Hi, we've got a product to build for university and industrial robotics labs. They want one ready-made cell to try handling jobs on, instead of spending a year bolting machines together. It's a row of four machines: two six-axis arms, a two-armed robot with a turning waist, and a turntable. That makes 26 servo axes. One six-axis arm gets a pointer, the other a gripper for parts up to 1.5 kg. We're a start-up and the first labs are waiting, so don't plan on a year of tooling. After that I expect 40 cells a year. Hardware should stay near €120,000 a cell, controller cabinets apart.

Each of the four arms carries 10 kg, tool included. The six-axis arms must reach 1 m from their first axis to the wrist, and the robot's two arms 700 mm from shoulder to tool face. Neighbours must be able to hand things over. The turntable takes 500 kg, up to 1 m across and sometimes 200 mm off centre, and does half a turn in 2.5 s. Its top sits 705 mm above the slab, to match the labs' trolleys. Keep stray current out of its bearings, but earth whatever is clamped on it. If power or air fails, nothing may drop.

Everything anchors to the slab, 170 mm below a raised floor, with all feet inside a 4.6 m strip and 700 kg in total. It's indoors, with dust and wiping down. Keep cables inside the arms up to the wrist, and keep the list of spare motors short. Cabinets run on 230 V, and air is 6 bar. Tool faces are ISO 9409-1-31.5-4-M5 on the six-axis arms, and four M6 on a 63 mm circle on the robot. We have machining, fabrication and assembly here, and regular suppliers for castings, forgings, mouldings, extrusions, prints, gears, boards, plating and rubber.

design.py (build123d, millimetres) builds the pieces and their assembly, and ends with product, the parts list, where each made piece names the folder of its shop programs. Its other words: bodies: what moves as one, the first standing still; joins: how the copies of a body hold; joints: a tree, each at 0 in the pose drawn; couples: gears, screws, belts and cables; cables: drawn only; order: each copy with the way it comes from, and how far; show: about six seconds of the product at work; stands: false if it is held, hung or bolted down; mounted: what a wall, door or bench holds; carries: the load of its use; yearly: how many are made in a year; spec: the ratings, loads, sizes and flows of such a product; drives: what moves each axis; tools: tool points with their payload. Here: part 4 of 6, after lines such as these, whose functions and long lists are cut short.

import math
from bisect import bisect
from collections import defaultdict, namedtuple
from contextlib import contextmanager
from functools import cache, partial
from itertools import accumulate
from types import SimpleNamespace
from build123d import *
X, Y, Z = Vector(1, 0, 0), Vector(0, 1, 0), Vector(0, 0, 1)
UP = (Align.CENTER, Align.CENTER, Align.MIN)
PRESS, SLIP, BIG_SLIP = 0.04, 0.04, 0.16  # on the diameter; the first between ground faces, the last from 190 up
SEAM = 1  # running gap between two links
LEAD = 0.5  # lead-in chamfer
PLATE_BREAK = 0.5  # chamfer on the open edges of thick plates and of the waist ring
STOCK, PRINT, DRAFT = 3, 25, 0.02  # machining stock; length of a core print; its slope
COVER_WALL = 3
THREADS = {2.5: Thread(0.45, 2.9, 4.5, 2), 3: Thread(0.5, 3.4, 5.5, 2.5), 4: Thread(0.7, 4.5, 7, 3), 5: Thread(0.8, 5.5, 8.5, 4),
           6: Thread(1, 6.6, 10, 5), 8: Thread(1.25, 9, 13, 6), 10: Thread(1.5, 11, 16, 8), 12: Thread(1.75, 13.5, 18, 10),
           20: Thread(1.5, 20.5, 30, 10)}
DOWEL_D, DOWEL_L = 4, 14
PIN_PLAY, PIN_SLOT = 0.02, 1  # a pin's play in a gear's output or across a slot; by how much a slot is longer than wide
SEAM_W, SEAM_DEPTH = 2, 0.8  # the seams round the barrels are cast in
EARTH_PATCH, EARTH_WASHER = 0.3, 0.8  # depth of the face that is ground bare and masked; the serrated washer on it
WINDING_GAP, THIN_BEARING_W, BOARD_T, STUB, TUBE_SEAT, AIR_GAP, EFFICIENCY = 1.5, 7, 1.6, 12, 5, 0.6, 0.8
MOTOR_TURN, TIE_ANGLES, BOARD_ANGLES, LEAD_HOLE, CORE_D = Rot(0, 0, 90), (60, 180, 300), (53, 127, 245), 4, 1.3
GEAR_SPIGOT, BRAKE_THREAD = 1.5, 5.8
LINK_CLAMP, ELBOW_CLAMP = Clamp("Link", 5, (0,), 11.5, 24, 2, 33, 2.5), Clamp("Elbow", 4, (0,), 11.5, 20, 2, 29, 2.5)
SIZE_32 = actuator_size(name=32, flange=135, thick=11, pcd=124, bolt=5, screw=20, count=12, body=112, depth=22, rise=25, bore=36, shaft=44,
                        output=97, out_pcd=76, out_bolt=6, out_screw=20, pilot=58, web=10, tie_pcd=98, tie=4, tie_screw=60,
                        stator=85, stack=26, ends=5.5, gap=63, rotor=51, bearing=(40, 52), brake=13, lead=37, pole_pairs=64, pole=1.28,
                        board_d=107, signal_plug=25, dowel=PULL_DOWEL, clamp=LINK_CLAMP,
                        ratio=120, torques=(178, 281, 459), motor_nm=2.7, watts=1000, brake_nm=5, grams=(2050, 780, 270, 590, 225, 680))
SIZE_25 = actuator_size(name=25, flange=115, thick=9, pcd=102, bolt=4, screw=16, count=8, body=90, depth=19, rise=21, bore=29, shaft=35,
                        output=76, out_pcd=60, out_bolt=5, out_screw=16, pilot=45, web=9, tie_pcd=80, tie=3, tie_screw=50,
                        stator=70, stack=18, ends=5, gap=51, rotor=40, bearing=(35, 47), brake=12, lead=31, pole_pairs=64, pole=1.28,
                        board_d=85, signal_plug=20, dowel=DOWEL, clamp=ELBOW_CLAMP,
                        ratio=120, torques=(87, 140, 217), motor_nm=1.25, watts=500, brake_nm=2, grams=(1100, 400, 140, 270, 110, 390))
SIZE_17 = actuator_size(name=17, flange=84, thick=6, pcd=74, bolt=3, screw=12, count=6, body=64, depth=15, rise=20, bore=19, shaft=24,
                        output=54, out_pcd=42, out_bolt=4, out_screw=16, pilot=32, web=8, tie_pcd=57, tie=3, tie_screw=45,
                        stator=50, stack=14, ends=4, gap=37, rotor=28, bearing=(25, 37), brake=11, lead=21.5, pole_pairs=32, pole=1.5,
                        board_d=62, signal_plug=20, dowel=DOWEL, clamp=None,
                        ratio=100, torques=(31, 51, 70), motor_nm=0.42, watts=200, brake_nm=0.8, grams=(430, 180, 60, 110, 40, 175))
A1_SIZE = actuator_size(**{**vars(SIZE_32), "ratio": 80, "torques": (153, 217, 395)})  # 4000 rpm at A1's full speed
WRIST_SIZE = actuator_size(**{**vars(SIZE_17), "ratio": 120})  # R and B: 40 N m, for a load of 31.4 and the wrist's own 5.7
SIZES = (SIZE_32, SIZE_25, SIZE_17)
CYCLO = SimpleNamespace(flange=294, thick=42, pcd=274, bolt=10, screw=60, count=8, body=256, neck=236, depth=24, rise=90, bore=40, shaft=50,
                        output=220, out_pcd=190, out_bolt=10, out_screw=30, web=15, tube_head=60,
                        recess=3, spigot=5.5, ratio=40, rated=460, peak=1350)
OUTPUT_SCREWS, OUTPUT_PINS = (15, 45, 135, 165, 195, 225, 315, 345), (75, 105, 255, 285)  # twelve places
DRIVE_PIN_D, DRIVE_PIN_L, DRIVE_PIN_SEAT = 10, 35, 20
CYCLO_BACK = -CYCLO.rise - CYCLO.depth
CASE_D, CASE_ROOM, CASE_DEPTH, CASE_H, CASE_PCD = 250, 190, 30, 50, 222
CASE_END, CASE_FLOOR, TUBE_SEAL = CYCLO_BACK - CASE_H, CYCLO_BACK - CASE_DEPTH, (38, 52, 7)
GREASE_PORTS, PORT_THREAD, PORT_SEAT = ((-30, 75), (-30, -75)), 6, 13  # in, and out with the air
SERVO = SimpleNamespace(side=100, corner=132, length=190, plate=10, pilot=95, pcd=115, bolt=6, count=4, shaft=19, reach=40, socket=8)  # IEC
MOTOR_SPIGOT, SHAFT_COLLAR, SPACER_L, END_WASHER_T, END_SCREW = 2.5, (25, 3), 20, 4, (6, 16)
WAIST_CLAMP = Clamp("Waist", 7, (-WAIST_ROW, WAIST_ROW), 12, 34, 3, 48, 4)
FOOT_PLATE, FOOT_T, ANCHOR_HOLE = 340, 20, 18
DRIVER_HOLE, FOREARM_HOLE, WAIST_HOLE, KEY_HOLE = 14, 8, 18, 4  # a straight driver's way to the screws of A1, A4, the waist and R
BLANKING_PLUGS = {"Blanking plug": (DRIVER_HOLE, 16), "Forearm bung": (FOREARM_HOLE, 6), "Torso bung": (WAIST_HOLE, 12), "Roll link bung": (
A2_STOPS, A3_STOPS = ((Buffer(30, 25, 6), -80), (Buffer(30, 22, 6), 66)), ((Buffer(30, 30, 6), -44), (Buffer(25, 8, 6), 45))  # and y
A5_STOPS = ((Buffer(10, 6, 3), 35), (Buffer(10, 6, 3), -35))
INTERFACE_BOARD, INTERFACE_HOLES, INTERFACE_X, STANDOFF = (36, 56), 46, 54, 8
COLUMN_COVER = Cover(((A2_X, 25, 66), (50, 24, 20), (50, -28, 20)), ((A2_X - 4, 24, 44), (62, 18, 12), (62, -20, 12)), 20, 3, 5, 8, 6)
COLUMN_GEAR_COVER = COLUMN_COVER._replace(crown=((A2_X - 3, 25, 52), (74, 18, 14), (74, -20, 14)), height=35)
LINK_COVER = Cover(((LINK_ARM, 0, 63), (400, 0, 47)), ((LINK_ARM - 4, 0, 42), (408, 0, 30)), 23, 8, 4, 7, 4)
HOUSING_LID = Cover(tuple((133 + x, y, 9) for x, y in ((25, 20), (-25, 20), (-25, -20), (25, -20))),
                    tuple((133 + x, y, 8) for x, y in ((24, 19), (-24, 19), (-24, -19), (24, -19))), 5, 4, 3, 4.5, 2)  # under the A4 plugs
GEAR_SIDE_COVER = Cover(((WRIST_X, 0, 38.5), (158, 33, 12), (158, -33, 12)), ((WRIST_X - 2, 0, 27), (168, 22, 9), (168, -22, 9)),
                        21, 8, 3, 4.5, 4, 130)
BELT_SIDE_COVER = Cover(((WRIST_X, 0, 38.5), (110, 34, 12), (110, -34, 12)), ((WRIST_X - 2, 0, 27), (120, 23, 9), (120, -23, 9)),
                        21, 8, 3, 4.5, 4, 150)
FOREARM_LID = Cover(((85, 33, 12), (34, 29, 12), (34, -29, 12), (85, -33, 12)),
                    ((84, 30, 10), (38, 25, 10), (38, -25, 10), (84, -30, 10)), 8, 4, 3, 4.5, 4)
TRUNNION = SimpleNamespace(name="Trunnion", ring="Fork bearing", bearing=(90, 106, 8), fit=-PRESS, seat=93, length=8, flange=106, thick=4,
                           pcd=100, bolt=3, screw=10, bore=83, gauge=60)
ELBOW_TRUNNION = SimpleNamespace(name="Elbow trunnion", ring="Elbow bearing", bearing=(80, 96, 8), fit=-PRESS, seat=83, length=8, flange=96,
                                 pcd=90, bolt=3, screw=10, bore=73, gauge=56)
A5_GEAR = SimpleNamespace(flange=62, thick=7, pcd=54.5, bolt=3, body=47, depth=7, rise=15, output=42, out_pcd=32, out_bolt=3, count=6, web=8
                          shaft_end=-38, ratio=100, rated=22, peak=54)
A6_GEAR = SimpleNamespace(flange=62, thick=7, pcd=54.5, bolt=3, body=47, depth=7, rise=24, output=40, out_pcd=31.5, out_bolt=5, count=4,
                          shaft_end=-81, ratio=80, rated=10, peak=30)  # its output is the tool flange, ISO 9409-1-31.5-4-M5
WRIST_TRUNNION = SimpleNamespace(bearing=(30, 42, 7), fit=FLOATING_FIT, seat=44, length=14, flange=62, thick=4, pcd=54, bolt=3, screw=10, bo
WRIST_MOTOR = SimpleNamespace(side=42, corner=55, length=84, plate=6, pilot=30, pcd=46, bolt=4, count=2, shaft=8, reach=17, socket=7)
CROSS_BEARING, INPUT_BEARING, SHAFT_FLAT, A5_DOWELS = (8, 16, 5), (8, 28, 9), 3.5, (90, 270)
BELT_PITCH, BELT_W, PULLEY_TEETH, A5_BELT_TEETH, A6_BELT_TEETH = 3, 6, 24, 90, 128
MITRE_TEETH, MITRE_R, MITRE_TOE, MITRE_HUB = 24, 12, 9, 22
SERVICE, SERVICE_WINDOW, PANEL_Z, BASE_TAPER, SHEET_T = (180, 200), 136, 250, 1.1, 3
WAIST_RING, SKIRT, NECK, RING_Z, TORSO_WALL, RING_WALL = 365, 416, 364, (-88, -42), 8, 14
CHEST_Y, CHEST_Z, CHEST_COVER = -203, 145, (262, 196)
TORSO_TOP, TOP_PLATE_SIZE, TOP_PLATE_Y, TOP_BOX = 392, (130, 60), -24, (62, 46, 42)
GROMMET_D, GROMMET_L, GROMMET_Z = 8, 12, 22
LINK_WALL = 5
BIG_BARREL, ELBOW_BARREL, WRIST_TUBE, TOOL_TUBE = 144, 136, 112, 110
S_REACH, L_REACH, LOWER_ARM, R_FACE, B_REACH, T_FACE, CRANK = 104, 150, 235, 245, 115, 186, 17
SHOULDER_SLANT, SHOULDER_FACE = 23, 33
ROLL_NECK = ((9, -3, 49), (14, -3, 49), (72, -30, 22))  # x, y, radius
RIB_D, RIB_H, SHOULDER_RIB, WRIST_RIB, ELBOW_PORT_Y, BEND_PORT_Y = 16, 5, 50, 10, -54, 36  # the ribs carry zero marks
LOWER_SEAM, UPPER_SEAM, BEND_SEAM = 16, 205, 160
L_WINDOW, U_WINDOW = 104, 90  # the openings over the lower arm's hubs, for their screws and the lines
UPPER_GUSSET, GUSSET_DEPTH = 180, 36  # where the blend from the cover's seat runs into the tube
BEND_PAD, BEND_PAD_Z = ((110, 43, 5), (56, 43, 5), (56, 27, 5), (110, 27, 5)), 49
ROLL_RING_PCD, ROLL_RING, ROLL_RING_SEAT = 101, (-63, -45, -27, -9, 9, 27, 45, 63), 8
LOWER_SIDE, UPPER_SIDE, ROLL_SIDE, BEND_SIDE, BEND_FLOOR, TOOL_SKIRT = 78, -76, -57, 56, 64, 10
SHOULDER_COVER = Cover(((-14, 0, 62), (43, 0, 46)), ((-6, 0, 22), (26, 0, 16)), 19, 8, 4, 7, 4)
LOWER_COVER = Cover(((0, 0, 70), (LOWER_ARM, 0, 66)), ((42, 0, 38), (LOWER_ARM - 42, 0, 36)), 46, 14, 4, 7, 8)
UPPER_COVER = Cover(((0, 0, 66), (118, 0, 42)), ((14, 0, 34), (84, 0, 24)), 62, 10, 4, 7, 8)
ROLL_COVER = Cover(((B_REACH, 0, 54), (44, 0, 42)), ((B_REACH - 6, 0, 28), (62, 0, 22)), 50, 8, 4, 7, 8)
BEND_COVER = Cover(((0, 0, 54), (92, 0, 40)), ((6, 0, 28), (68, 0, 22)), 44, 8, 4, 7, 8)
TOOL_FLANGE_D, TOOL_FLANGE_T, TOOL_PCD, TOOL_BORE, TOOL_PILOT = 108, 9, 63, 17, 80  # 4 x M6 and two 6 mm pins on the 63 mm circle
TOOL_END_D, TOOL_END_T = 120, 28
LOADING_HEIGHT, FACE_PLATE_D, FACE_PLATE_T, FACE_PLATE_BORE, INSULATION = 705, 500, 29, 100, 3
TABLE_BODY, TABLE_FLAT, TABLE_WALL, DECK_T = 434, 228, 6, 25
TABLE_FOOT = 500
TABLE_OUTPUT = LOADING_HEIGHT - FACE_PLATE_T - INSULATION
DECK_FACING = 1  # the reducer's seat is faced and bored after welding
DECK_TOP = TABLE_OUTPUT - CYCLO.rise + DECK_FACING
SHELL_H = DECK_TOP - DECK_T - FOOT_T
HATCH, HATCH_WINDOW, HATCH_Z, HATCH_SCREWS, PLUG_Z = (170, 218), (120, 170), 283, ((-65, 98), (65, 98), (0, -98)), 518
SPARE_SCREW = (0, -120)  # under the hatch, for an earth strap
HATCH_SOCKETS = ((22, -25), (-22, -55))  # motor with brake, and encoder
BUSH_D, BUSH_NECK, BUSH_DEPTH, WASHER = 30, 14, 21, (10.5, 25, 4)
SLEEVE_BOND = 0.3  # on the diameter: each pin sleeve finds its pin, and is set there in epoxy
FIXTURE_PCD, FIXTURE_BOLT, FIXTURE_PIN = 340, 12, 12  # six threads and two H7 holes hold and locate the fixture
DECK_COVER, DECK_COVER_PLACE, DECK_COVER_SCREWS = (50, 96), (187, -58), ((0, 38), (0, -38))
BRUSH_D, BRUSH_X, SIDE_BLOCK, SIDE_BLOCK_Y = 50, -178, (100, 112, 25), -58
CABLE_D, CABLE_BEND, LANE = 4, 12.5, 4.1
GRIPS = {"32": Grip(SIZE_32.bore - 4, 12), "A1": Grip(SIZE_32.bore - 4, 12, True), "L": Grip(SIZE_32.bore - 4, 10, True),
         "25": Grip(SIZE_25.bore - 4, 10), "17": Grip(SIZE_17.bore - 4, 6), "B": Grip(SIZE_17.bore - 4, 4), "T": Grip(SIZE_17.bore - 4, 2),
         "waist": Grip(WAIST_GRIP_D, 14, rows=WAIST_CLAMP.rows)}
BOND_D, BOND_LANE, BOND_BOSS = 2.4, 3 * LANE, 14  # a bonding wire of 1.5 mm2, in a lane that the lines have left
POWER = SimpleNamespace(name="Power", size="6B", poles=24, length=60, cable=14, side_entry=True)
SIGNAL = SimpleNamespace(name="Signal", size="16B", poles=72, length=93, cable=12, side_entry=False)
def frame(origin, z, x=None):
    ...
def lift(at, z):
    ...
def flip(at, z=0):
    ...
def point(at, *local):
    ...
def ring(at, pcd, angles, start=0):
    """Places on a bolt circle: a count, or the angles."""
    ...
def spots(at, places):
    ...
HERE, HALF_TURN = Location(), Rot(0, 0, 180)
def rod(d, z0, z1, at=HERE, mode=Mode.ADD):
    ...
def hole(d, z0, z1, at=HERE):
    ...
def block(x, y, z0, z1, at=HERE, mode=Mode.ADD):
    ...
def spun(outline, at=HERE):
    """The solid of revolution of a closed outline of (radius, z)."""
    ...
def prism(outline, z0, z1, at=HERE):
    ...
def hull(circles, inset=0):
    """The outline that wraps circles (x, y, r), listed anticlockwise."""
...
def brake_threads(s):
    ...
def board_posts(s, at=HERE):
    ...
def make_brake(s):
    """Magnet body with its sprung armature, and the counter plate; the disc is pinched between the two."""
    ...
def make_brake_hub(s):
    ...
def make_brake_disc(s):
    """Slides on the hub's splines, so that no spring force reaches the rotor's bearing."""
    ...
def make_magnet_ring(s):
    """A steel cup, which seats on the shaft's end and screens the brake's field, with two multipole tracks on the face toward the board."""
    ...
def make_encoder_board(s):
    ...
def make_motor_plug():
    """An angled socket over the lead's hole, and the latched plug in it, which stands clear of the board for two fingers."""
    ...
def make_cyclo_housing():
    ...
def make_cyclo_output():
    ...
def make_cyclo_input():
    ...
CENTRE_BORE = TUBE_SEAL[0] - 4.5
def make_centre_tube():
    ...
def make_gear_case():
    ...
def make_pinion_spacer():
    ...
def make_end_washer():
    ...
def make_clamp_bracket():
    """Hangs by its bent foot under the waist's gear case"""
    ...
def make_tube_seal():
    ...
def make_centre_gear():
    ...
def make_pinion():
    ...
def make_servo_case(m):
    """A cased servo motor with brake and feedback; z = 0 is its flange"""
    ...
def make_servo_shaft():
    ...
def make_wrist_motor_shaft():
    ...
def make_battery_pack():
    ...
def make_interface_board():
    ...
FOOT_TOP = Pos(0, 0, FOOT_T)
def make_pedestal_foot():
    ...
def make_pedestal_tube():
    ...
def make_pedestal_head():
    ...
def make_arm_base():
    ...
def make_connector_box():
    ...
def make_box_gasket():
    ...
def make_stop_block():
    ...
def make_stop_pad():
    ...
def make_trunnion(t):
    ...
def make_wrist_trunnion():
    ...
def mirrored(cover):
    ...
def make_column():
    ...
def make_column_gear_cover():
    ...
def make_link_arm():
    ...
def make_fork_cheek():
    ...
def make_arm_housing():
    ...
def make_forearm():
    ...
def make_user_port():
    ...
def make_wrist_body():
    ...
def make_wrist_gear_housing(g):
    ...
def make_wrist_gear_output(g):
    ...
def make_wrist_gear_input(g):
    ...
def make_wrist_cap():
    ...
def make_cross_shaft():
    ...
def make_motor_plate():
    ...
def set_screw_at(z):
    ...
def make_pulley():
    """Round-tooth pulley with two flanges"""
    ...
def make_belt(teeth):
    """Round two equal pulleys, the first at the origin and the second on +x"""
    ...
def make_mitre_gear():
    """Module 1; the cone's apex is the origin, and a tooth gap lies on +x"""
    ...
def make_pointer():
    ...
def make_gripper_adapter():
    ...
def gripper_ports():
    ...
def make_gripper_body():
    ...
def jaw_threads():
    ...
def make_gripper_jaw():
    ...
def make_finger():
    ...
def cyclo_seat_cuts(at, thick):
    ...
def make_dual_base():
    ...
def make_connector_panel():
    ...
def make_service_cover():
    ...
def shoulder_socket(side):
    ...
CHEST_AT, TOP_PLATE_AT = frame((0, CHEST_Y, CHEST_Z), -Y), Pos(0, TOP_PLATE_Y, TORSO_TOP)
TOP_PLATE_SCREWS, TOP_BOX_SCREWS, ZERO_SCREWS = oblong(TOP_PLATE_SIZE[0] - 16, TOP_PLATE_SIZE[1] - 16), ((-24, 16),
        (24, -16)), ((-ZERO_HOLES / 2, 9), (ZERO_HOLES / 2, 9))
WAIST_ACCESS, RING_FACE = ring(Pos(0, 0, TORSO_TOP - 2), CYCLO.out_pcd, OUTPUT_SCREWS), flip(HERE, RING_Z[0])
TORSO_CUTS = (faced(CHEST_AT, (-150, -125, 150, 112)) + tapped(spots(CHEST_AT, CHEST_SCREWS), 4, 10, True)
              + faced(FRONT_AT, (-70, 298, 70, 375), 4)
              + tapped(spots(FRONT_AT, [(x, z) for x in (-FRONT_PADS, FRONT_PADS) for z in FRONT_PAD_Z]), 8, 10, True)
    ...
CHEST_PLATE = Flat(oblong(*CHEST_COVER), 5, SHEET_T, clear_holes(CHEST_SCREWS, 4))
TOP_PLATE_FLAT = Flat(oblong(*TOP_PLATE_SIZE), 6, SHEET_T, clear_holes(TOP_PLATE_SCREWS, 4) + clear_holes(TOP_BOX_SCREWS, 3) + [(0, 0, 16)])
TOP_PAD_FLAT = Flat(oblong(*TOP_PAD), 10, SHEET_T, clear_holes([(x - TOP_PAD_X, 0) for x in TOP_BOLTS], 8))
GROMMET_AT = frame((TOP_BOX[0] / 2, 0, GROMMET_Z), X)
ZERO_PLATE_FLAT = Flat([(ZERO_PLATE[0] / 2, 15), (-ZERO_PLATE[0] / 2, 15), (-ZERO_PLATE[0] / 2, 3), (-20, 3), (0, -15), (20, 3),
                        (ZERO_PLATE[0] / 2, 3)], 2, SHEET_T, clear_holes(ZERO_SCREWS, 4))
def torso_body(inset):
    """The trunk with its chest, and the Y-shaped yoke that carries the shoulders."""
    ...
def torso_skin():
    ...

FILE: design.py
def torso_cores():
    with BuildPart() as core:
        add(torso_body(TORSO_WALL))
        block(700, 500, -60, CYCLO.web + 2, mode=Mode.SUBTRACT)
        block(420, 122, -16, 5, TOP_PLATE_AT, Mode.SUBTRACT)
        add(prism(hull([(x, y, 12) for x, y in oblong(CHEST_COVER[0] - 64, CHEST_COVER[1] - 60)]), -22, PRINT, CHEST_AT))
        inside, low = WAIST_RING / 2 - RING_WALL, RING_Z[0] - STOCK
        add(spun([(0, low - PRINT), (inside + 24, low - PRINT), (inside + 14.05, low), (inside, low), (inside, -34), (inside + 20, -26),
                  (inside + 12, 0), (CYCLO.output / 2 + 16, 0),
                  (CYCLO.output / 2 + 8, -CYCLO.recess - 2), (75 - STOCK, -CYCLO.recess - 2), (75 - STOCK, 25), (0, 25)]))
        for side in (-1, 1):
            socket_core(shoulder_socket(side), SIZE_32, SIZE_32.flange + 15)
    return [core.part]


def make_torso():
    with BuildPart() as torso:
        add(machined_casting(torso_skin(), torso_cores(), TORSO_CUTS))
        chamfer(faces_at(torso.part, RING_FACE)[0].edges(), PLATE_BREAK)
    return torso.part


def make_chest_cover():
    return flat_piece(CHEST_PLATE)


def make_top_plate():
    return flat_piece(TOP_PLATE_FLAT)


def make_top_pad():
    return flat_piece(TOP_PAD_FLAT)


def make_zero_plate():
    return flat_piece(ZERO_PLATE_FLAT)


def make_top_box():
    with BuildPart() as box:
        block(*TOP_BOX[:2], 0, TOP_BOX[2])
        fillet(box.edges().filter_by(Axis.Z) + box.edges().group_by(Axis.Z)[-1], 4)
        block(TOP_BOX[0] - 2 * COVER_WALL, TOP_BOX[1] - 2 * COVER_WALL, 0, TOP_BOX[2] - COVER_WALL, mode=Mode.SUBTRACT)
        rod(10, 0, TOP_BOX[2] - 2, spots(HERE, TOP_BOX_SCREWS))
        hole(6.5, 7, TOP_BOX[2], spots(HERE, TOP_BOX_SCREWS))
        hole(THREADS[3].clear, 0, 8, spots(HERE, TOP_BOX_SCREWS))
        hole(GROMMET_D, -5, 1, GROMMET_AT)
    return box.part


def make_grommet():
    with BuildPart() as grommet:
        rod(GROMMET_D, -COVER_WALL, 0)
        Cone(GROMMET_D, GROMMET_D / 2, GROMMET_L, align=UP)
        hole(CABLE_D, -COVER_WALL, GROMMET_L - 1)
    return grommet.part


# ======== Dual-arm robot: the five links of an arm, the same on both sides

ALONG, ACROSS = frame((0, 0, 0), X), frame((0, 0, 0), Y)
S_HUB, L_SOCKET = lift(ALONG, -S_REACH), frame((0, L_REACH, 0), Y, -X)
SHOULDER_COVER_AT = Pos(SHOULDER_FACE, 0) * Rot(0, 0, -SHOULDER_SLANT) * ALONG
SHOULDER_CUTS = (hub_cuts(S_HUB, SIZE_32, BIG_BARREL + 6) + socket_cuts(L_SOCKET, SIZE_32)
                 + faced(SHOULDER_COVER_AT, (-84, -76, 114, 76)) + cover_threads(SHOULDER_COVER_AT, SHOULDER_COVER, True)
                 + zero_marks(flip(S_HUB), BIG_BARREL / 2, (90, 270)) + zero_marks(lift(L_SOCKET, -SEAM), BIG_BARREL / 2 + RIB_H, [180]))


def mitred_elbow(d, first, second, face):
    """Two barrels that meet square, with the outer corner cut off parallel to the cover."""
    with BuildPart() as elbow:
        with BuildLine():
            Polyline((-first, 0), (0, 0), (0, second))
        with BuildSketch(Plane((-first, 0, 0), x_dir=Y, z_dir=X)):
            Circle(d / 2)
        sweep(transition=Transition.RIGHT)
        block(400, 400, face, 200, SHOULDER_COVER_AT, Mode.SUBTRACT)
    return elbow.part


def mark_rib(at, barrel, angle, z0, z1):
    rod(RIB_D, z0, z1, ring(at, barrel + 2 * RIB_H - RIB_D, [angle]))


def seam(at, barrel, z):
    r = barrel / 2
    add(spun([(r - SEAM_DEPTH, z), (r + SEAM_DEPTH, z - SEAM_W), (r + SEAM_DEPTH, z + SEAM_W)], at), mode=Mode.SUBTRACT)


def side_ports(y, barrel):
    """On both sides of a barrel; the harness is greased through them."""
    return [frame((0, y, side * barrel / 2), Z * side) for side in (1, -1)]


def shoulder_skin():
    with BuildPart() as skin:
        add(mitred_elbow(BIG_BARREL, S_REACH + STOCK, L_REACH - SEAM + STOCK, STOCK))
        mark_rib(L_SOCKET, BIG_BARREL, 180, -SHOULDER_RIB, STOCK - SEAM)
    return skin.part


def shoulder_cores():
    with BuildPart() as core:
        add(mitred_elbow(BIG_BARREL - 2 * LINK_WALL - 2, S_REACH, L_REACH, -8))
        hub_core(S_HUB, SIZE_32, BIG_BARREL)
        cover_window(SHOULDER_COVER_AT, SHOULDER_COVER, 12, 11)
        rod(SIZE_32.body + 2, SIZE_32.tail, -SIZE_32.rise, L_SOCKET)  # the motor passes the cover's rim
        socket_core(L_SOCKET, SIZE_32, BIG_BARREL)
    return [core.part]


def make_shoulder():
    return machined_casting(shoulder_skin(), shoulder_cores(), SHOULDER_CUTS)


L_HUB, U_HUB, LOWER_COVER_AT = ACROSS, Pos(LOWER_ARM, 0) * ACROSS, lift(ACROSS, LOWER_SIDE)
LOWER_BOND_AT = frame((100, LOWER_SIDE - EARTH_PATCH, -BOND_LANE), Y, -X)
LOWER_ARM_CUTS = (cover_face(LOWER_COVER_AT, LOWER_COVER) + hub_cuts(L_HUB, SIZE_32, BIG_BARREL + 6) + hub_cuts(U_HUB, SIZE_25, ELBOW_BARREL + 6)
                  + zero_marks(flip(L_HUB), BIG_BARREL / 2, (90, 270)) + zero_marks(flip(U_HUB), ELBOW_BARREL / 2, (90, 270))
                  + bond_cuts(LOWER_BOND_AT))


def lower_arm_skin():
    with BuildPart() as skin:
        rod(BIG_BARREL, -STOCK, LOWER_SIDE + STOCK, L_HUB)
        rod(ELBOW_BARREL, -STOCK, LOWER_SIDE + STOCK, U_HUB)
        seam(L_HUB, BIG_BARREL, LOWER_SEAM)
        seam(U_HUB, ELBOW_BARREL, LOWER_SEAM)
        add(tub(LOWER_COVER.rim, [(STOCK, 0), (-16, 0), (-24, 4), (-64, 44), (-67, 52), (-68, 64)], LOWER_COVER_AT))  # keeled, so that the elbow can fold
    return skin.part


def lower_arm_cores():
    """A wall under the cover closes the link to a box, since the load twists it when the elbow is bent"""
    with BuildPart() as core:
        for at, s, d, window in ((L_HUB, SIZE_32, BIG_BARREL, L_WINDOW), (U_HUB, SIZE_25, ELBOW_BARREL, U_WINDOW)):
            rod(d - 2 * LINK_WALL - 2, s.web + 2, LOWER_SIDE - 10, at)
            rod(s.pilot - 2 * STOCK, -PRINT, s.web + 4, at)
            core_print(window, LOWER_SIDE - 12, LOWER_SIDE + PRINT, at)
        add(tub(LOWER_COVER.rim, [(-8, LINK_WALL + 1), (-19, LINK_WALL + 2), (-59, 48)], LOWER_COVER_AT))
        cover_bosses(LOWER_COVER_AT, LOWER_COVER)
    return [core.part]


def make_lower_arm():
    return machined_casting(lower_arm_skin(), lower_arm_cores(), LOWER_ARM_CUTS)


U_SOCKET, R_SOCKET, UPPER_COVER_AT = ACROSS, frame((R_FACE, -CRANK, 0), X, -Y), frame((0, UPPER_SIDE, 0), -Y)
UPPER_ARM_CUTS = (cover_face(UPPER_COVER_AT, UPPER_COVER) + faced(lift(U_SOCKET, -SEAM), ELBOW_BARREL + 6, 8, False)
                  + socket_cuts(U_SOCKET, SIZE_25)[1:]
                  + socket_cuts(R_SOCKET, SIZE_17, over=WRIST_TUBE + 2 * RIB_H + 6)
                  + zero_marks(lift(U_SOCKET, -SEAM), ELBOW_BARREL / 2, (90, 270)) + zero_marks(lift(R_SOCKET, -SEAM), WRIST_TUBE / 2 + RIB_H, [180], 6))
UPPER_ARM_PORTS = tapped(side_ports(ELBOW_PORT_Y, ELBOW_BARREL), PORT_THREAD, 7, True)


def elbow_clearance(grow):
    """The cone that the lower arm sweeps."""
    r = ELBOW_BARREL / 2
    return spun([(0, 2 - grow), (r - 15, 2 - grow), (r + 14 + grow / 2, 5 - grow), (r + 73 + grow / 2, 46 - grow), (0, 46 - grow)], ACROSS)


def upper_arm_skin():
    tip, _, r = UPPER_COVER.rim[1]
    with BuildPart() as skin:
        rod(WRIST_TUBE, 20 - R_FACE, STOCK - SEAM, R_SOCKET)
        seam(R_SOCKET, WRIST_TUBE, UPPER_SEAM - R_FACE)
        add(Solid.make_loft([hull(((tip - r, 0, r - 0.5), (x, 0, r - 0.5))).moved(lift(UPPER_COVER_AT, -depth))
                             for x, depth in ((tip, 1), (UPPER_GUSSET, GUSSET_DEPTH))], ruled=True))
        mark_rib(R_SOCKET, WRIST_TUBE, 180, -WRIST_RIB, STOCK - SEAM)
        rod(ELBOW_BARREL, UPPER_SIDE - STOCK, 6, ACROSS)
        add(tub(UPPER_COVER.rim, [(STOCK, 0), (-40, 0), (-62, 8)], UPPER_COVER_AT))
    return skin.part


def upper_arm_cores():
    with BuildPart() as core:
        rod(WRIST_TUBE - 2 * LINK_WALL, 40 - R_FACE, 0, R_SOCKET)
        add(elbow_clearance(LINK_WALL + 1), mode=Mode.SUBTRACT)
        add(tub(UPPER_COVER.rim, [(-8, LINK_WALL), (-38, LINK_WALL + 1)], UPPER_COVER_AT))
        rod(ELBOW_BARREL - 2 * LINK_WALL - 2, UPPER_SIDE + 10, -20, ACROSS)
        cover_window(UPPER_COVER_AT, UPPER_COVER, 12, 9)
        socket_core(U_SOCKET, SIZE_25, ELBOW_BARREL - 4)
        socket_core(R_SOCKET, SIZE_17, WRIST_TUBE)
        add(elbow_clearance(0))
    return [core.part]


def make_upper_arm():
    return machined_casting(upper_arm_skin(), upper_arm_cores(), UPPER_ARM_CUTS + UPPER_ARM_PORTS)


R_HUB = ALONG * Rot(0, 0, SIZE_17.half_pitch)  # turned, so that the driver's ways pass beside B's seat ring
B_SOCKET, ROLL_COVER_AT = frame((B_REACH, CRANK, 0), Y, -X), frame((0, ROLL_SIDE, 0), -Y)
ROLL_LINK_CUTS = cover_face(ROLL_COVER_AT, ROLL_COVER) + hub_cuts(R_HUB, SIZE_17, WRIST_TUBE + 2 * RIB_H + 6) + socket_cuts(B_SOCKET,
        SIZE_17, over=WRIST_TUBE + 4)
ROLL_LINK_CUTS += zero_marks(flip(ALONG), WRIST_TUBE / 2 + RIB_H, [0], 6) + zero_marks(lift(B_SOCKET, -SEAM), WRIST_TUBE / 2, (90, 270))
ROLL_RING_AT = ring(lift(ALONG, ROLL_RING_SEAT), ROLL_RING_PCD, ROLL_RING)  # these screws take a hose guide; the hub's hold the link
ROLL_LINK_CUTS += tapped([flip(at, -ROLL_RING_SEAT) for at in ROLL_RING_AT], 3, ROLL_RING_SEAT, True)
ROLL_LINK_CUTS += [cut for at in ROLL_RING_AT for cut in back_faced(flip(at * Pos(16.5, 0)), 40, 0)]
# A straight driver reaches the six hub screws through neck and barrel, before the B actuator goes in; bungs then close its ways
R_SCREWS = ring(R_HUB, SIZE_17.out_pcd, SIZE_17.count)


def barrel_chord(at):
    return math.sqrt((WRIST_TUBE / 2) ** 2 - at.position.Z ** 2)


def neck_mouth(at):
    """Where the line of a hub screw leaves the neck's cone."""
    (x0, y0, r0), (x1, y1, _) = ROLL_NECK[1:]
    y, z = at.position.Y - y0, at.position.Z
    return lift(at, x0 + (x1 - x0) * (r0 ** 2 - y ** 2 - z ** 2) / (2 * (y0 - y1) * (y + r0)))


R_ACCESS = [lift(at, B_REACH + barrel_chord(at)) for at in R_SCREWS if at.position.Y < CRANK]
R_NECK_ACCESS = [neck_mouth(at) for at in R_SCREWS if at.position.Y > -1]
R_NEAR_ACCESS = [flip(at, B_REACH - barrel_chord(at)) for at in R_SCREWS if abs(at.position.Y) < 1]
ROLL_LINK_HOLES = drilled([*(lift(at, 1) for at in R_ACCESS), *(flip(at, -17) for at in R_NEAR_ACCESS), *(lift(at, 4) for at in R_NECK_ACCESS)],
                          KEY_HOLE, 19)


def roll_neck(inset):
    return Solid.make_loft([Wire.make_circle(r - inset, Plane((x, y, 0), x_dir=-Y, z_dir=X)) for x, y, r in ROLL_NECK], ruled=True)


def roll_link_skin():
    with BuildPart() as skin:
        add(spun([(0, -STOCK), (WRIST_TUBE / 2, -STOCK), (WRIST_TUBE / 2, 9), (WRIST_TUBE / 2 - 2, 11), (30, 13), (0, 13)], ALONG))
        mark_rib(ALONG, WRIST_TUBE, 0, -STOCK, WRIST_RIB - 2)
        add(roll_neck(0))
        rod(WRIST_TUBE, ROLL_SIDE - CRANK - STOCK, STOCK - SEAM, B_SOCKET)
        add(tub(ROLL_COVER.rim, [(STOCK, 0), (-24, 0), (-50, 22), (-54, 40)], ROLL_COVER_AT))
    return skin.part


def roll_link_cores():
    with BuildPart() as core:
        add(roll_neck(LINK_WALL + 1))
        rod(WRIST_TUBE - 2 * LINK_WALL, ROLL_SIDE - CRANK + 10, 0, B_SOCKET)
        add(tub(ROLL_COVER.rim, [(-8, LINK_WALL), (-22, LINK_WALL + 1), (-45, 26)], ROLL_COVER_AT))
        cover_window(ROLL_COVER_AT, ROLL_COVER, 12, 6)
        hub_core(R_HUB, SIZE_17, WRIST_TUBE + 20)
        socket_core(B_SOCKET, SIZE_17, WRIST_TUBE - 4)
    return [core.part]


def make_roll_link():
    return machined_casting(roll_link_skin(), roll_link_cores(), ROLL_LINK_CUTS + ROLL_LINK_HOLES)


B_HUB, T_SOCKET, BEND_COVER_AT = ACROSS, frame((T_FACE, -CRANK, 0), X), lift(ACROSS, BEND_SIDE)
BEND_LINK_CUTS = cover_face(BEND_COVER_AT, BEND_COVER) + hub_cuts(B_HUB, SIZE_17, WRIST_TUBE + 4, False) + socket_cuts(T_SOCKET,
        SIZE_17, TOOL_SKIRT + SEAM, TOOL_TUBE + 6)
BEND_LINK_CUTS += zero_marks(flip(B_HUB), WRIST_TUBE / 2, (90, 270), 3) + zero_marks(lift(T_SOCKET, -TOOL_SKIRT - SEAM), TOOL_TUBE / 2, [0])
BEND_LINK_PORTS = tapped(side_ports(BEND_PORT_Y, WRIST_TUBE), PORT_THREAD, 7, True)


def tool_tube(inset, end):
    r, floor = TOOL_TUBE / 2 - inset, BEND_FLOOR - T_FACE + inset
    return spun([(0, floor), (4, floor), (r - 6, floor + 6), (r, floor + 12), (r, end), (0, end)], T_SOCKET)


def bend_link_skin():
    with BuildPart() as skin:
        rod(WRIST_TUBE, -STOCK, BEND_SIDE + STOCK, B_HUB)
        add(tool_tube(0, STOCK - TOOL_SKIRT - SEAM))
        seam(T_SOCKET, TOOL_TUBE, BEND_SEAM - T_FACE)
        add(tub(BEND_COVER.rim, [(STOCK, 0), (-36, 0), (-50, 12), (-53, 38)], BEND_COVER_AT))
        add(tub(BEND_PAD, [(-BEND_PAD_Z, 0), (0, -2), (BEND_PAD_Z, 0)], HERE))
    return skin.part


def bend_link_cores():
    with BuildPart() as core:
        rod(WRIST_TUBE - 2 * LINK_WALL, SIZE_17.web + 2, BEND_SIDE - 10, B_HUB)
        rod(SIZE_17.pilot - 2 * STOCK, -PRINT, SIZE_17.web + 4, B_HUB)
        add(tool_tube(LINK_WALL, -20))
        add(tub(BEND_COVER.rim, [(-8, LINK_WALL), (-34, LINK_WALL + 1), (-44, 16)], BEND_COVER_AT))
        cover_window(BEND_COVER_AT, BEND_COVER, 12, 9)
        socket_core(T_SOCKET, SIZE_17, TOOL_TUBE, TOOL_SKIRT)
    return [core.part]


def make_bend_link():
    return machined_casting(bend_link_skin(), bend_link_cores(), BEND_LINK_CUTS + BEND_LINK_PORTS)


TOOL_FACE, TOOL_END_TOP, TOOL_GRIP = Pos(0, 0, TOOL_FLANGE_T + 3), Pos(0, 0, TOOL_END_T), 7
TOOL_FLANGE = Turned([(TOOL_FLANGE_D, -TOOL_SKIRT, TOOL_FLANGE_T - 3), (TOOL_PILOT - SLIP, TOOL_FLANGE_T - 3, TOOL_FLANGE_T + 3)],
                     [(SIZE_17.flange + 2, -TOOL_SKIRT, 0), (SIZE_17.pilot, 0, SIZE_17.web), (TOOL_BORE, SIZE_17.web, TOOL_FLANGE_T + 3)],
                     sunk(ring(TOOL_FACE, SIZE_17.out_pcd, SIZE_17.count), 7.5, TOOL_FLANGE_T + 3 - TOOL_GRIP)
                     + drilled(ring(TOOL_FACE, SIZE_17.out_pcd, SIZE_17.count), THREADS[4].clear, 12)
                     + reamed(ring(TOOL_FACE, SIZE_17.out_pcd, [SIZE_17.half_pitch]), DOWEL_D, 12)
                     + tapped(ring(TOOL_FACE, TOOL_PCD, 4, 45), 6, 12, True) + reamed(ring(TOOL_FACE, TOOL_PCD, 2, 90), 6, 12)
                     + zero_marks(flip(HERE, -TOOL_SKIRT), TOOL_FLANGE_D / 2, [0], 5), LEAD)
TOOL_END = Turned([(TOOL_END_D - 4, 0, TOOL_END_T - 10), (TOOL_END_D, TOOL_END_T - 10, TOOL_END_T)],
                  [(TOOL_PILOT, 0, 5.5), (30, 5.5, TOOL_END_T - 4), (92, TOOL_END_T - 4, TOOL_END_T)],
                  sunk(ring(lift(TOOL_END_TOP, -4), TOOL_PCD, 4, 45), 11, 8)
                  + drilled(ring(lift(TOOL_END_TOP, -4), TOOL_PCD, 4, 45), THREADS[6].clear, TOOL_END_T - 9)
                  + tapped(ring(TOOL_END_TOP, 106, 6), 5, 8), 1)


def make_tool_flange():
    return turned(TOOL_FLANGE)


def make_tool_end():
    return turned(TOOL_END)


# ======== Turntable

def octagon(across, flat):
    a, b = across / 2, flat / 2
    return [(a, b), (b, a), (-b, a), (-a, b), (-a, -b), (-b, -a), (b, -a), (a, -b)]


HATCH_AT, PLUG_AT = frame((0, -TABLE_BODY / 2, HATCH_Z), -Y), frame((0, -TABLE_BODY / 2, PLUG_Z), -Y)
SHELL_CUTS = tapped(spots(HATCH_AT, (*HATCH_SCREWS, SPARE_SCREW)), 5, TABLE_WALL, True) + tapped([PLUG_AT], 20, TABLE_WALL, True)
TABLE_EARTH_AT = Pos(150, TABLE_FOOT / 2 - 20, FOOT_T - EARTH_PATCH) * Rot(0, 0, 90)
TABLE_ANCHORS = drilled(spots(FOOT_TOP, oblong(TABLE_FOOT - 70, TABLE_FOOT - 70)), ANCHOR_HOLE, FOOT_T)
TABLE_FOOT_FLAT = Flat(oblong(TABLE_FOOT, TABLE_FOOT), 25, FOOT_T, [(0, 0, 300)],
                       cuts=earth_patch(TABLE_EARTH_AT, 8) + tapped([TABLE_EARTH_AT], 8, FOOT_T, True) + TABLE_ANCHORS, broken=[FOOT_TOP])
DECK_SEAT, DECK_COVER_AT = Pos(0, 0, DECK_T - DECK_FACING), Pos(*DECK_COVER_PLACE, DECK_T)
DECK_THREADS = tapped([Pos(BRUSH_X, 0, DECK_T)], 10, DECK_T, True) + tapped(spots(DECK_COVER_AT, DECK_COVER_SCREWS), 8, DECK_T, True)
DECK_SEAT_CUTS = faced(DECK_SEAT, CYCLO.flange + 4, DECK_FACING + 1, False) + cyclo_seat_cuts(DECK_SEAT, DECK_T - DECK_FACING)
TABLE_DECK = Flat(octagon(TABLE_BODY, TABLE_FLAT), 2 * TABLE_WALL, DECK_T, [(0, 0, CYCLO.body - 2 * STOCK)], cuts=DECK_THREADS + DECK_SEAT_CUTS,
                  broken=[Pos(0, 0, DECK_T)])
DECK_COVER_FLAT = Flat(oblong(*DECK_COVER), 4, SHEET_T, clear_holes(DECK_COVER_SCREWS, 8))
FRONT_HATCH = Flat(oblong(*HATCH), 4, SHEET_T, clear_holes(HATCH_SCREWS, 5))
REAR_HATCH = Flat(oblong(*HATCH), 4, SHEET_T, clear_holes(HATCH_SCREWS, 5) + clear_holes(HATCH_SOCKETS, 20))
SIDE_BLOCK_FLAT = Flat(oblong(*SIDE_BLOCK[:2]), 4, SIDE_BLOCK[2])
BUSH_PLACES = ring(Pos(0, 0, FACE_PLATE_T), CYCLO.out_pcd, OUTPUT_SCREWS)
FACE_PLATE_HOLES, BUSH_SEATS = drilled(BUSH_PLACES, BUSH_NECK, FACE_PLATE_T), [cut for at in BUSH_PLACES for cut in bored(at, BUSH_D, BUSH_DEPTH)]
FACE_PLATE_CUTS = bored(Pos(0, 0, FACE_PLATE_T), FACE_PLATE_BORE, FACE_PLATE_T + 0.5, cored=True, lead=1)
SLEEVE_SEATS = [cut for at in ring(Pos(0, 0, FACE_PLATE_T), CYCLO.out_pcd, OUTPUT_PINS) for cut in bored(at, BUSH_D, FACE_PLATE_T + 0.5)]
FIXTURE_HOLES = (tapped(ring(Pos(0, 0, FACE_PLATE_T), FIXTURE_PCD, 6, 30), FIXTURE_BOLT, 20)
                 + reamed(ring(Pos(0, 0, FACE_PLATE_T), FIXTURE_PCD, 2), FIXTURE_PIN, FACE_PLATE_T))
PIN_SLEEVE = Turned([(BUSH_D - SLEEVE_BOND, 0, FACE_PLATE_T)], [(DRIVE_PIN_D + PIN_PLAY, 0, FACE_PLATE_T)], edge=LEAD)
INSULATING_DISC = Turned([(CYCLO.output + 14, -CYCLO.recess, INSULATION), (FACE_PLATE_BORE - 0.1, INSULATION, INSULATION + 5)],
                         [(CYCLO.output + 0.1, -CYCLO.recess, 0), (FACE_PLATE_BORE - 12, 0, INSULATION + 5)],
                         drilled(ring(Pos(0, 0, INSULATION), CYCLO.out_pcd, OUTPUT_SCREWS), THREADS[10].clear, INSULATION)
                         + drilled(ring(Pos(0, 0, INSULATION), CYCLO.out_pcd, OUTPUT_PINS), THREADS[10].clear, INSULATION), LEAD)
INSULATING_BUSH = Turned([(BUSH_NECK - 0.2, 0.5 - FACE_PLATE_T, -BUSH_DEPTH), (BUSH_D - 0.2, -BUSH_DEPTH, 0)],
                         [(10.5, 0.5 - FACE_PLATE_T, CYCLO.web - INSULATION - FACE_PLATE_T),
                          (WASHER[1] + 1, CYCLO.web - INSULATION - FACE_PLATE_T, 0)])


def make_table_shell():
    """The front or the rear half of the faceted body."""
    with BuildPart() as shell:
        with BuildSketch() as plan:
            Polygon(*octagon(TABLE_BODY, TABLE_FLAT), align=None)
            fillet(plan.vertices(), 2 * TABLE_WALL)
            offset(amount=-TABLE_WALL, mode=Mode.SUBTRACT)
            Rectangle(2 * TABLE_BODY, TABLE_BODY, align=(Align.CENTER, Align.MIN), mode=Mode.SUBTRACT)
        extrude(amount=SHELL_H)
        add(prism(hull([(x, y, 10) for x, y in oblong(HATCH_WINDOW[0] - 20, HATCH_WINDOW[1] - 20)]), -10, 1, HATCH_AT), mode=Mode.SUBTRACT)
        machine(SHELL_CUTS)
    return shell.part


def make_table_foot():
    return flat_piece(TABLE_FOOT_FLAT)


def make_table_deck():
    return flat_piece(TABLE_DECK)


def make_front_hatch():
    return flat_piece(FRONT_HATCH)


def make_rear_hatch():
    return flat_piece(REAR_HATCH)


def make_side_block():
    return flat_piece(SIDE_BLOCK_FLAT)


def make_face_plate():
    with BuildPart() as plate:
        rod(FACE_PLATE_D, 0, FACE_PLATE_T)
        chamfer(plate.edges().filter_by(GeomType.CIRCLE), PLATE_BREAK)
        machine(FACE_PLATE_HOLES + BUSH_SEATS + SLEEVE_SEATS + FACE_PLATE_CUTS + FIXTURE_HOLES)
    return plate.part


def make_insulating_disc():
    return turned(INSULATING_DISC)


def make_insulating_bush():
    return turned(INSULATING_BUSH)


def make_pin_sleeve():
    return turned(PIN_SLEEVE)


def make_deck_cover():
    return flat_piece(DECK_COVER_FLAT)


def make_brush_holder():
    with BuildPart() as holder:
        rod(10, -18, 0)
        rod(BRUSH_D, 0, TABLE_OUTPUT - DECK_TOP - 2)
        block(32, 25, 0, TABLE_OUTPUT - DECK_TOP + INSULATION)  # the sprung carbon, on the face plate's underside
    return holder.part


def make_screw_plug():
    with BuildPart() as plug:
        rod(20, -9, 0)
        rod(34, 0, 4)
        add(prism(hexagon(10), -3, 4), mode=Mode.SUBTRACT)
    return plug.part


# ======== The pieces

MAKERS, PIECES = {}, {}
WHITE, GREY = "#e6e5df paint", "#5b5b5e paint"
CAST, BAR, MILD, SHAFTING = "aluminium A356", "aluminium 6061-T6", "mild steel S235", "steel C45"


def made(name, maker, material, finish):
    MAKERS[name], PIECES[name] = maker, {"folder": name.lower().replace(" ", "_"), "material": material, "finish": finish}


def bought(name, maker, sold_as, grams=None, finish="steel", material="alloy steel", **more):
    MAKERS[name], PIECES[name] = maker, {"bought": sold_as, **({"grams": grams, "finish": finish, "material": material} if grams else {}), **more}


def threads(places, d, depth, male=False, pitch=None):
    return [{"male": male, "d": d, "pitch": pitch or THREADS[d].pitch, "from": tuple(at.position), "to": tuple(point(at, 0, 0, -depth))}
            for at in places]


def bought_bearing(name, sold_as, bore, outside, width=THIN_BEARING_W, grams=None):
    for part, outer in (("inner ring", False), ("outer ring", True)):
        bought(f"{name} {part}", partial(make_bearing_ring, bore, outside, width, outer), sold_as, grams, material="bearing steel")


for name, maker in {"Rotating column": make_column, "Link arm": make_link_arm, "Fork cheek": make_fork_cheek,
                    "Arm housing": make_arm_housing, "Forearm": make_forearm,
                    "Wrist body": make_wrist_body, "Torso": make_torso, "Shoulder": make_shoulder,
                    "Lower arm": make_lower_arm, "Upper arm": make_upper_arm,
                    "Roll link": make_roll_link, "Bend link": make_bend_link}.items():
    made(name, maker, f"{CAST}-T6" if maker is make_column else CAST, WHITE)  # the column's nose meets the A1 stop

COVERS = {"Column gear cover": COLUMN_GEAR_COVER, "Column bearing cover": mirrored(COLUMN_COVER), "Link arm cover": LINK_COVER,
          "Wrist gear cover": GEAR_SIDE_COVER, "Arm housing lid": HOUSING_LID,
          "Wrist belt cover": BELT_SIDE_COVER, "Forearm lid": FOREARM_LID, "Shoulder cover": SHOULDER_COVER, "Lower arm cover": LOWER_COVER,
          "Upper arm cover": UPPER_COVER, "Roll link cover": ROLL_COVER, "Bend link cover": BEND_COVER}
GASKETS = {name: name.rsplit(" ", 1)[0] + " gasket" for name in COVERS}
for name, cover in COVERS.items():
    made(name, make_column_gear_cover if cover is COLUMN_GEAR_COVER else partial(make_cover, cover), "PA12", WHITE)
    made(GASKETS[name], partial(make_gasket, cover), "foam", "light grey rubber")
made("Box gasket", make_box_gasket, "foam", "light grey rubber")
for name, maker in {"Pedestal foot": make_pedestal_foot, "Pedestal tube": make_pedestal_tube, "Pedestal head": make_pedestal_head,
                    "Connector panel": make_connector_panel,
                    "Service cover": make_service_cover, "Chest cover": make_chest_cover, "Top plate": make_top_plate, "Zero plate": make_zero_plate,
                    "Table foot": make_table_foot, "Table shell": make_table_shell,
                    "Table deck": make_table_deck, "Front hatch": make_front_hatch, "Rear hatch": make_rear_hatch,
                    "Side block": make_side_block, "Top pad": make_top_pad}.items():
    made(name, maker, MILD, WHITE)
made("Arm base", make_arm_base, CAST, GREY)
made("Connector box", make_connector_box, CAST, GREY)
made("Stop block", make_stop_block, "structural steel S355", "zinc steel")
made("Stop pad", make_stop_pad, "TPU", "black rubber")
for t in (TRUNNION, ELBOW_TRUNNION):
    made(t.name, partial(make_trunnion, t), SHAFTING, "blackened steel")
    bought_bearing(t.ring, "thin section bearing {} x {} x {}, radial, sealed, C3".format(*t.bearing), *t.bearing, grams=round(0.7 * t.bearing[0]))
made("Wrist trunnion", make_wrist_trunnion, SHAFTING, "blackened steel")
made("Wrist cap", make_wrist_cap, BAR, "black anodised aluminium")
made("Cross shaft", make_cross_shaft, SHAFTING, "blackened steel")
made("Motor plate", make_motor_plate, MILD, "zinc steel")
made("Pointer", make_pointer, BAR, "#16395e anodised aluminium")
made("Gripper adapter", make_gripper_adapter, BAR, "aluminium")
made("Finger", make_finger, BAR, WHITE)
made("Dual base", make_dual_base, "cast iron", WHITE)
made("Top box", make_top_box, "PA12", "black paint")
made("Tool flange", make_tool_flange, SHAFTING, "blackened steel")
made("Tool end", make_tool_end, BAR, "#8a6d1c anodised aluminium")
made("Face plate", make_face_plate, MILD, "steel")
made("Insulating disc", make_insulating_disc, "phenolic laminate", "#2a2018 plastic")
made("Insulating bush", make_insulating_bush, "phenolic laminate", "white plastic")
made("Pin sleeve", make_pin_sleeve, "phenolic laminate", "white plastic")
made("Deck cover", make_deck_cover, MILD, "black paint")
made("Gear case", make_gear_case, BAR, "aluminium")
made("Centre tube", make_centre_tube, BAR, "dark grey anodised aluminium")
made("Centre gear", make_centre_gear, "alloy steel 42CrMo4", "steel")
made("Pinion", make_pinion, "alloy steel 42CrMo4", "steel")
made("Pinion spacer", make_pinion_spacer, SHAFTING, "blackened steel")
made("End washer", make_end_washer, SHAFTING, "blackened steel")
made("Clamp bracket", make_clamp_bracket, MILD, "zinc steel")
for c in (LINK_CLAMP, ELBOW_CLAMP, WAIST_CLAMP):
    made(f"{c.name} clamp bridge", partial(make_clamp_bridge, c), "PA12", "white plastic")
    made(f"{c.name} clamp insert", partial(make_clamp_insert, c), "rubber EPDM", "black rubber")
for name, grip in GRIPS.items():
    made(f"Cable grip {name}", partial(make_cable_grip, grip), "rubber EPDM", "black rubber")
made("Interface board", make_interface_board, "FR4", "green")
for s in SIZES:
    made(f"Motor housing {s.name}", partial(make_motor_housing, s), BAR, "aluminium")
    made(f"Rotor shaft {s.name}", partial(make_rotor_shaft, s), SHAFTING, "blackened steel")
    made(f"Cable tube {s.name}", partial(make_cable_tube, s), BAR, "aluminium")
    made(f"Encoder board {s.name}", partial(make_encoder_board, s), "FR4", "green")
    motor = f"frameless servo motor {s.stator} x {s.stack}, bore {s.rotor}, {s.motor_nm} N m, 320 V {s.watts} W, potted windings, with thermistor"
    brake = f"spring-applied hollow-shaft brake {s.brake_nm} N m, 24 V, bore {s.brake_seat}"
    bought(f"Stator {s.name}", partial(make_stator, s), motor, s.grams[3], "copper", "laminated silicon steel and copper")
    bought(f"Rotor {s.name}", partial(make_rotor, s), motor, s.grams[4], "nickel", "steel ring with neodymium magnets")
    bought(f"Brake {s.name}", partial(make_brake, s), brake, round(0.92 * s.grams[5]), "zinc steel", MILD,
           threads=threads(board_posts(s) + brake_threads(s), 2.5, BRAKE_THREAD))
    bought(f"Brake disc {s.name}", partial(make_brake_disc, s), brake, round(0.05 * s.grams[5]), "black", "steel with linings")
    bought(f"Brake hub {s.name}", partial(make_brake_hub, s), brake, round(0.03 * s.grams[5]))
    bought(f"Magnet ring {s.name}", partial(make_magnet_ring, s),
           f"axial nonius magnet ring on a steel carrier, {s.pole_pairs} and {s.pole_pairs - 1} pole pairs of {s.pole} mm, bore {s.brake_seat - 1}",
           round(s.track ** 2 / 120), "black", "steel with bonded ferrite")
    bought(f"Cable bush {s.name}", partial(make_cable_bush, s.bore - 4, s.bore - 0.8), f"push-in end bush for a tube of {s.bore - 4} mm bore",
           1, "white plastic", "PA6")
    bought_bearing(f"Rotor bearing {s.name}",  # its seals keep the grease off the brake
                   "thin section bearing 618{:02d}-2RZ, {} x {} x 7, radial, sealed, greased for life".format(s.bearing[0] // 5, *s.bearing),
                   *s.bearing, grams=s.name // 2)
bought("Centre bush", partial(make_cable_bush, CENTRE_BORE, TUBE_SEAL[0] - 2), f"push-in end bush for a tube of {CENTRE_BORE} mm bore",
       1, "white plastic", "PA6")
for s in (A1_SIZE, WRIST_SIZE, *SIZES):  # catalogue gear sets, in cases whose flanges are made to the robot maker's drawing
    gear = (f"strain wave reducer, high-torque hollow unit {s.name} with crossed roller bearing and lip seals, {s.ratio} to 1, bore {s.bore}, "
            + "{} N m at 2000 rpm, {} N m on average, {} N m peak".format(*s.torques))
    bought(f"Gear housing {s.gear}", partial(make_gear_housing, s), gear, s.grams[0], "grey steel",
           threads=threads([flip(at, s.back) for at in ring(MOTOR_TURN, s.tie_pcd, TIE_ANGLES)], s.tie, 2 * s.tie))
    bought(f"Gear output {s.gear}", partial(make_gear_output, s), gear, s.grams[1],
           threads=threads(ring(HERE, s.out_pcd, s.count), s.out_bolt, s.out_screw - s.web + 2))
    bought(f"Wave generator {s.gear}", partial(make_wave_generator, s), gear, s.grams[2])
bought_bearing("Wrist bearing", "thin section bearing 30 x 42 x 7, radial, sealed, C3, 2.9 kN", *WRIST_TRUNNION.bearing, grams=13)
bought_bearing("Cross bearing", "ball bearing 688-2RS, 8 x 16 x 5, radial, sealed", *CROSS_BEARING, grams=2)
bought_bearing("Input bearing", "ball bearing 638-2RS, 8 x 28 x 9, radial, sealed", *INPUT_BEARING, grams=14)
for label, g, size in (("Bend", A5_GEAR, 17), ("Flange", A6_GEAR, 14)):
    gear = f"strain wave reducer, flat unit {size} with crossed roller bearing and lip seals, {g.ratio} to 1, {g.rated} N m"
    bought(f"{label} gear housing", partial(make_wrist_gear_housing, g), gear, 250, "grey steel")
    bought(f"{label} gear output", partial(make_wrist_gear_output, g), gear, 130, "blackened steel",
           threads=threads(ring(HERE, g.out_pcd, g.count), g.out_bolt, 9))
    bought(f"{label} gear input", partial(make_wrist_gear_input, g), gear, -g.shaft_end // 4)
gear = f"cycloidal reducer, hollow, with angular contact bearings and lip seal, {CYCLO.ratio} to 1, 1000 N m, bore {CYCLO.bore}"
bought("Cycloidal housing", make_cyclo_housing, gear, 19000, "blackened steel", threads=threads(ring(flip(HERE, CYCLO_BACK), CASE_PCD, 4, 45), 8, 16))
bought("Cycloidal output", make_cyclo_output, gear, 11000, "blackened steel",
       threads=threads(ring(HERE, CYCLO.out_pcd, OUTPUT_SCREWS), CYCLO.out_bolt, 18))
bought("Cycloidal input", make_cyclo_input, gear, 700)
motor = "AC servo motor 100 square, 320 V 1500 W, 4.8 N m, with shaft seal, 24 V brake and absolute encoder"
bought("Servo motor", partial(make_servo_case, SERVO), motor, 6250, "black paint", "aluminium")
bought("Servo shaft", make_servo_shaft, motor, 150, threads=threads([Pos(0, 0, SERVO.reach)], *END_SCREW))
motor = "AC servo motor 42 square, 320 V 100 W, 0.32 N m, with 24 V brake and resolver"
bought("Wrist motor", partial(make_servo_case, WRIST_MOTOR), motor, 650, "black paint", "aluminium",
       threads=threads(ring(HERE, WRIST_MOTOR.pcd, 2, 45), 4, WRIST_MOTOR.plate))
bought("Wrist motor shaft", make_wrist_motor_shaft, motor, 20)
bought("Pulley", make_pulley, "timing pulley HTD 3M, 24 teeth, 6 mm belt, bore 8", 11, "aluminium", "aluminium",
       threads=threads([set_screw_at(3)], 3, 4.5))
for label, teeth in (("Bend", A5_BELT_TEETH), ("Flange", A6_BELT_TEETH)):
    bought(f"{label} belt", partial(make_belt, teeth), f"timing belt round-tooth 3 mm, 6 wide, endless, {teeth * BELT_PITCH} long, {teeth} teeth",
           5, "black rubber", "rubber", flexible=True)
bought("Mitre gear", make_mitre_gear, "mitre gear, module 1, 24 teeth, bore 8, hardened", 22,
       threads=threads([set_screw_at(MITRE_HUB - 4.5)], 3, 4.5))
gripper = "parallel gripper, double-acting pneumatic cylinder of 25 bore with a grip-keeping spring, 5 mm a jaw, 140 N at 6 bar"
bought("Gripper body", make_gripper_body, gripper, 300, "#3a2c18 paint", "aluminium", threads=threads(gripper_ports(), 5, 6))
bought("Gripper jaw", make_gripper_jaw, gripper, 40, "blackened steel", threads=threads(jaw_threads(), 3, 9.5))
bought("Air fitting", make_air_fitting, "push-in fitting M5 for 4 mm hose", 4, "black", "brass", threads=threads([HERE], 5, 4, True))
bought("User port", make_user_port, "flanged circular socket, 8 poles, keyed", 25, "dark grey", "zinc")
bought("Motor plug", make_motor_plug, "keyed latching plug with strain relief and angled socket, 2 x 2 shrouded poles at 3 mm, 600 V 8.5 A",
       4, "black plastic", "PA6 V0")
bought("Panel socket", make_socket, "M23 panel socket, keyed, with crimp insert", 45, "nickel", "brass",
       threads=threads([HERE], 20, 11, True) + threads([Pos(0, 0, 18)], 23, 12, True, 1))
bought("Battery pack", make_battery_pack, "encoder backup battery pack 3.6 V, 2.4 Ah, primary cell with fuse, in a holder",
       24, "black plastic", "PA6")
bought("Air coupling", make_air_coupling, "bulkhead push-in coupling M10 x 1 for 4 mm hose", 18, "nickel",
       "brass", threads=threads([HERE], 10, 14, True, 1))
bought("Coupling nut", partial(make_panel_nut, 10), "panel nut M10 x 1", 3, "nickel", "brass", threads=threads([Pos(0, 0, 4)], 10, 4, pitch=1))
for c in (POWER, SIGNAL):
    pair = f"rectangular industrial connector {c.size}, {c.poles} crimp poles and earth, 250 V to earth, 10 A, keyed, with locking lever"
    bought(f"{c.name} socket", partial(make_bulkhead_socket, c), pair, 2 * c.length, "grey paint", "aluminium")
    bought(f"{c.name} hood", partial(make_hood, c), pair, 3 * c.length, "grey paint", "aluminium")
bought("Solenoid valve", make_solenoid_valve, "5/2 double solenoid valve 24 V 1 W, bistable, check valve in the supply, push-in ports for 4 mm hose",
       25, "black plastic", "aluminium")
bought("Socket nut", partial(make_panel_nut, 20), "panel nut M20 x 1.5", 6, "nickel", "brass", threads=threads([Pos(0, 0, 4)], 20, 4))
bought("Cable plug", make_cable_plug, "M23 cable plug, keyed, with crimp insert and cable gland", 90, "nickel", "brass",
       threads=threads([Pos(0, 0, 18)], 23, 10, pitch=1))
bought("Standoff", make_standoff, "hexagon standoff M3 x 8, male and female", 2, "nickel", "brass",
       threads=threads([HERE], 3, 5, True) + threads([Pos(0, 0, STANDOFF)], 3, 6))
bought("Brush holder", make_brush_holder, "earthing brush in a sprung holder, M10 stud", 600, "black plastic",
       "brass", threads=threads([HERE], 10, 18, True))
bought("Grommet", make_grommet, f"push-in cable grommet with a closed tip, for a {GROMMET_D} mm hole", 1.5, "black rubber", "rubber")
bought("Screw plug", make_screw_plug, "screw plug M20 x 1.5 with collar", 45, "blackened steel", threads=threads([HERE], 20, 9, True))
bought("Tube seal", make_tube_seal, "rotary shaft seal {} x {} x {}, type A, nbr".format(*TUBE_SEAL), 18, "black rubber", "rubber")
for name, (d, length) in BLANKING_PLUGS.items():
    bought(name, partial(make_blanking_plug, d, length), f"ribbed blanking plug for a {d} mm hole",
           round(d * d * length / 1100, 1), "#e6e5df rubber", "rubber")
BUFFERS = {b: f"Buffer {b.d}x{b.high}" for b, _ in A2_STOPS + A3_STOPS + A5_STOPS}
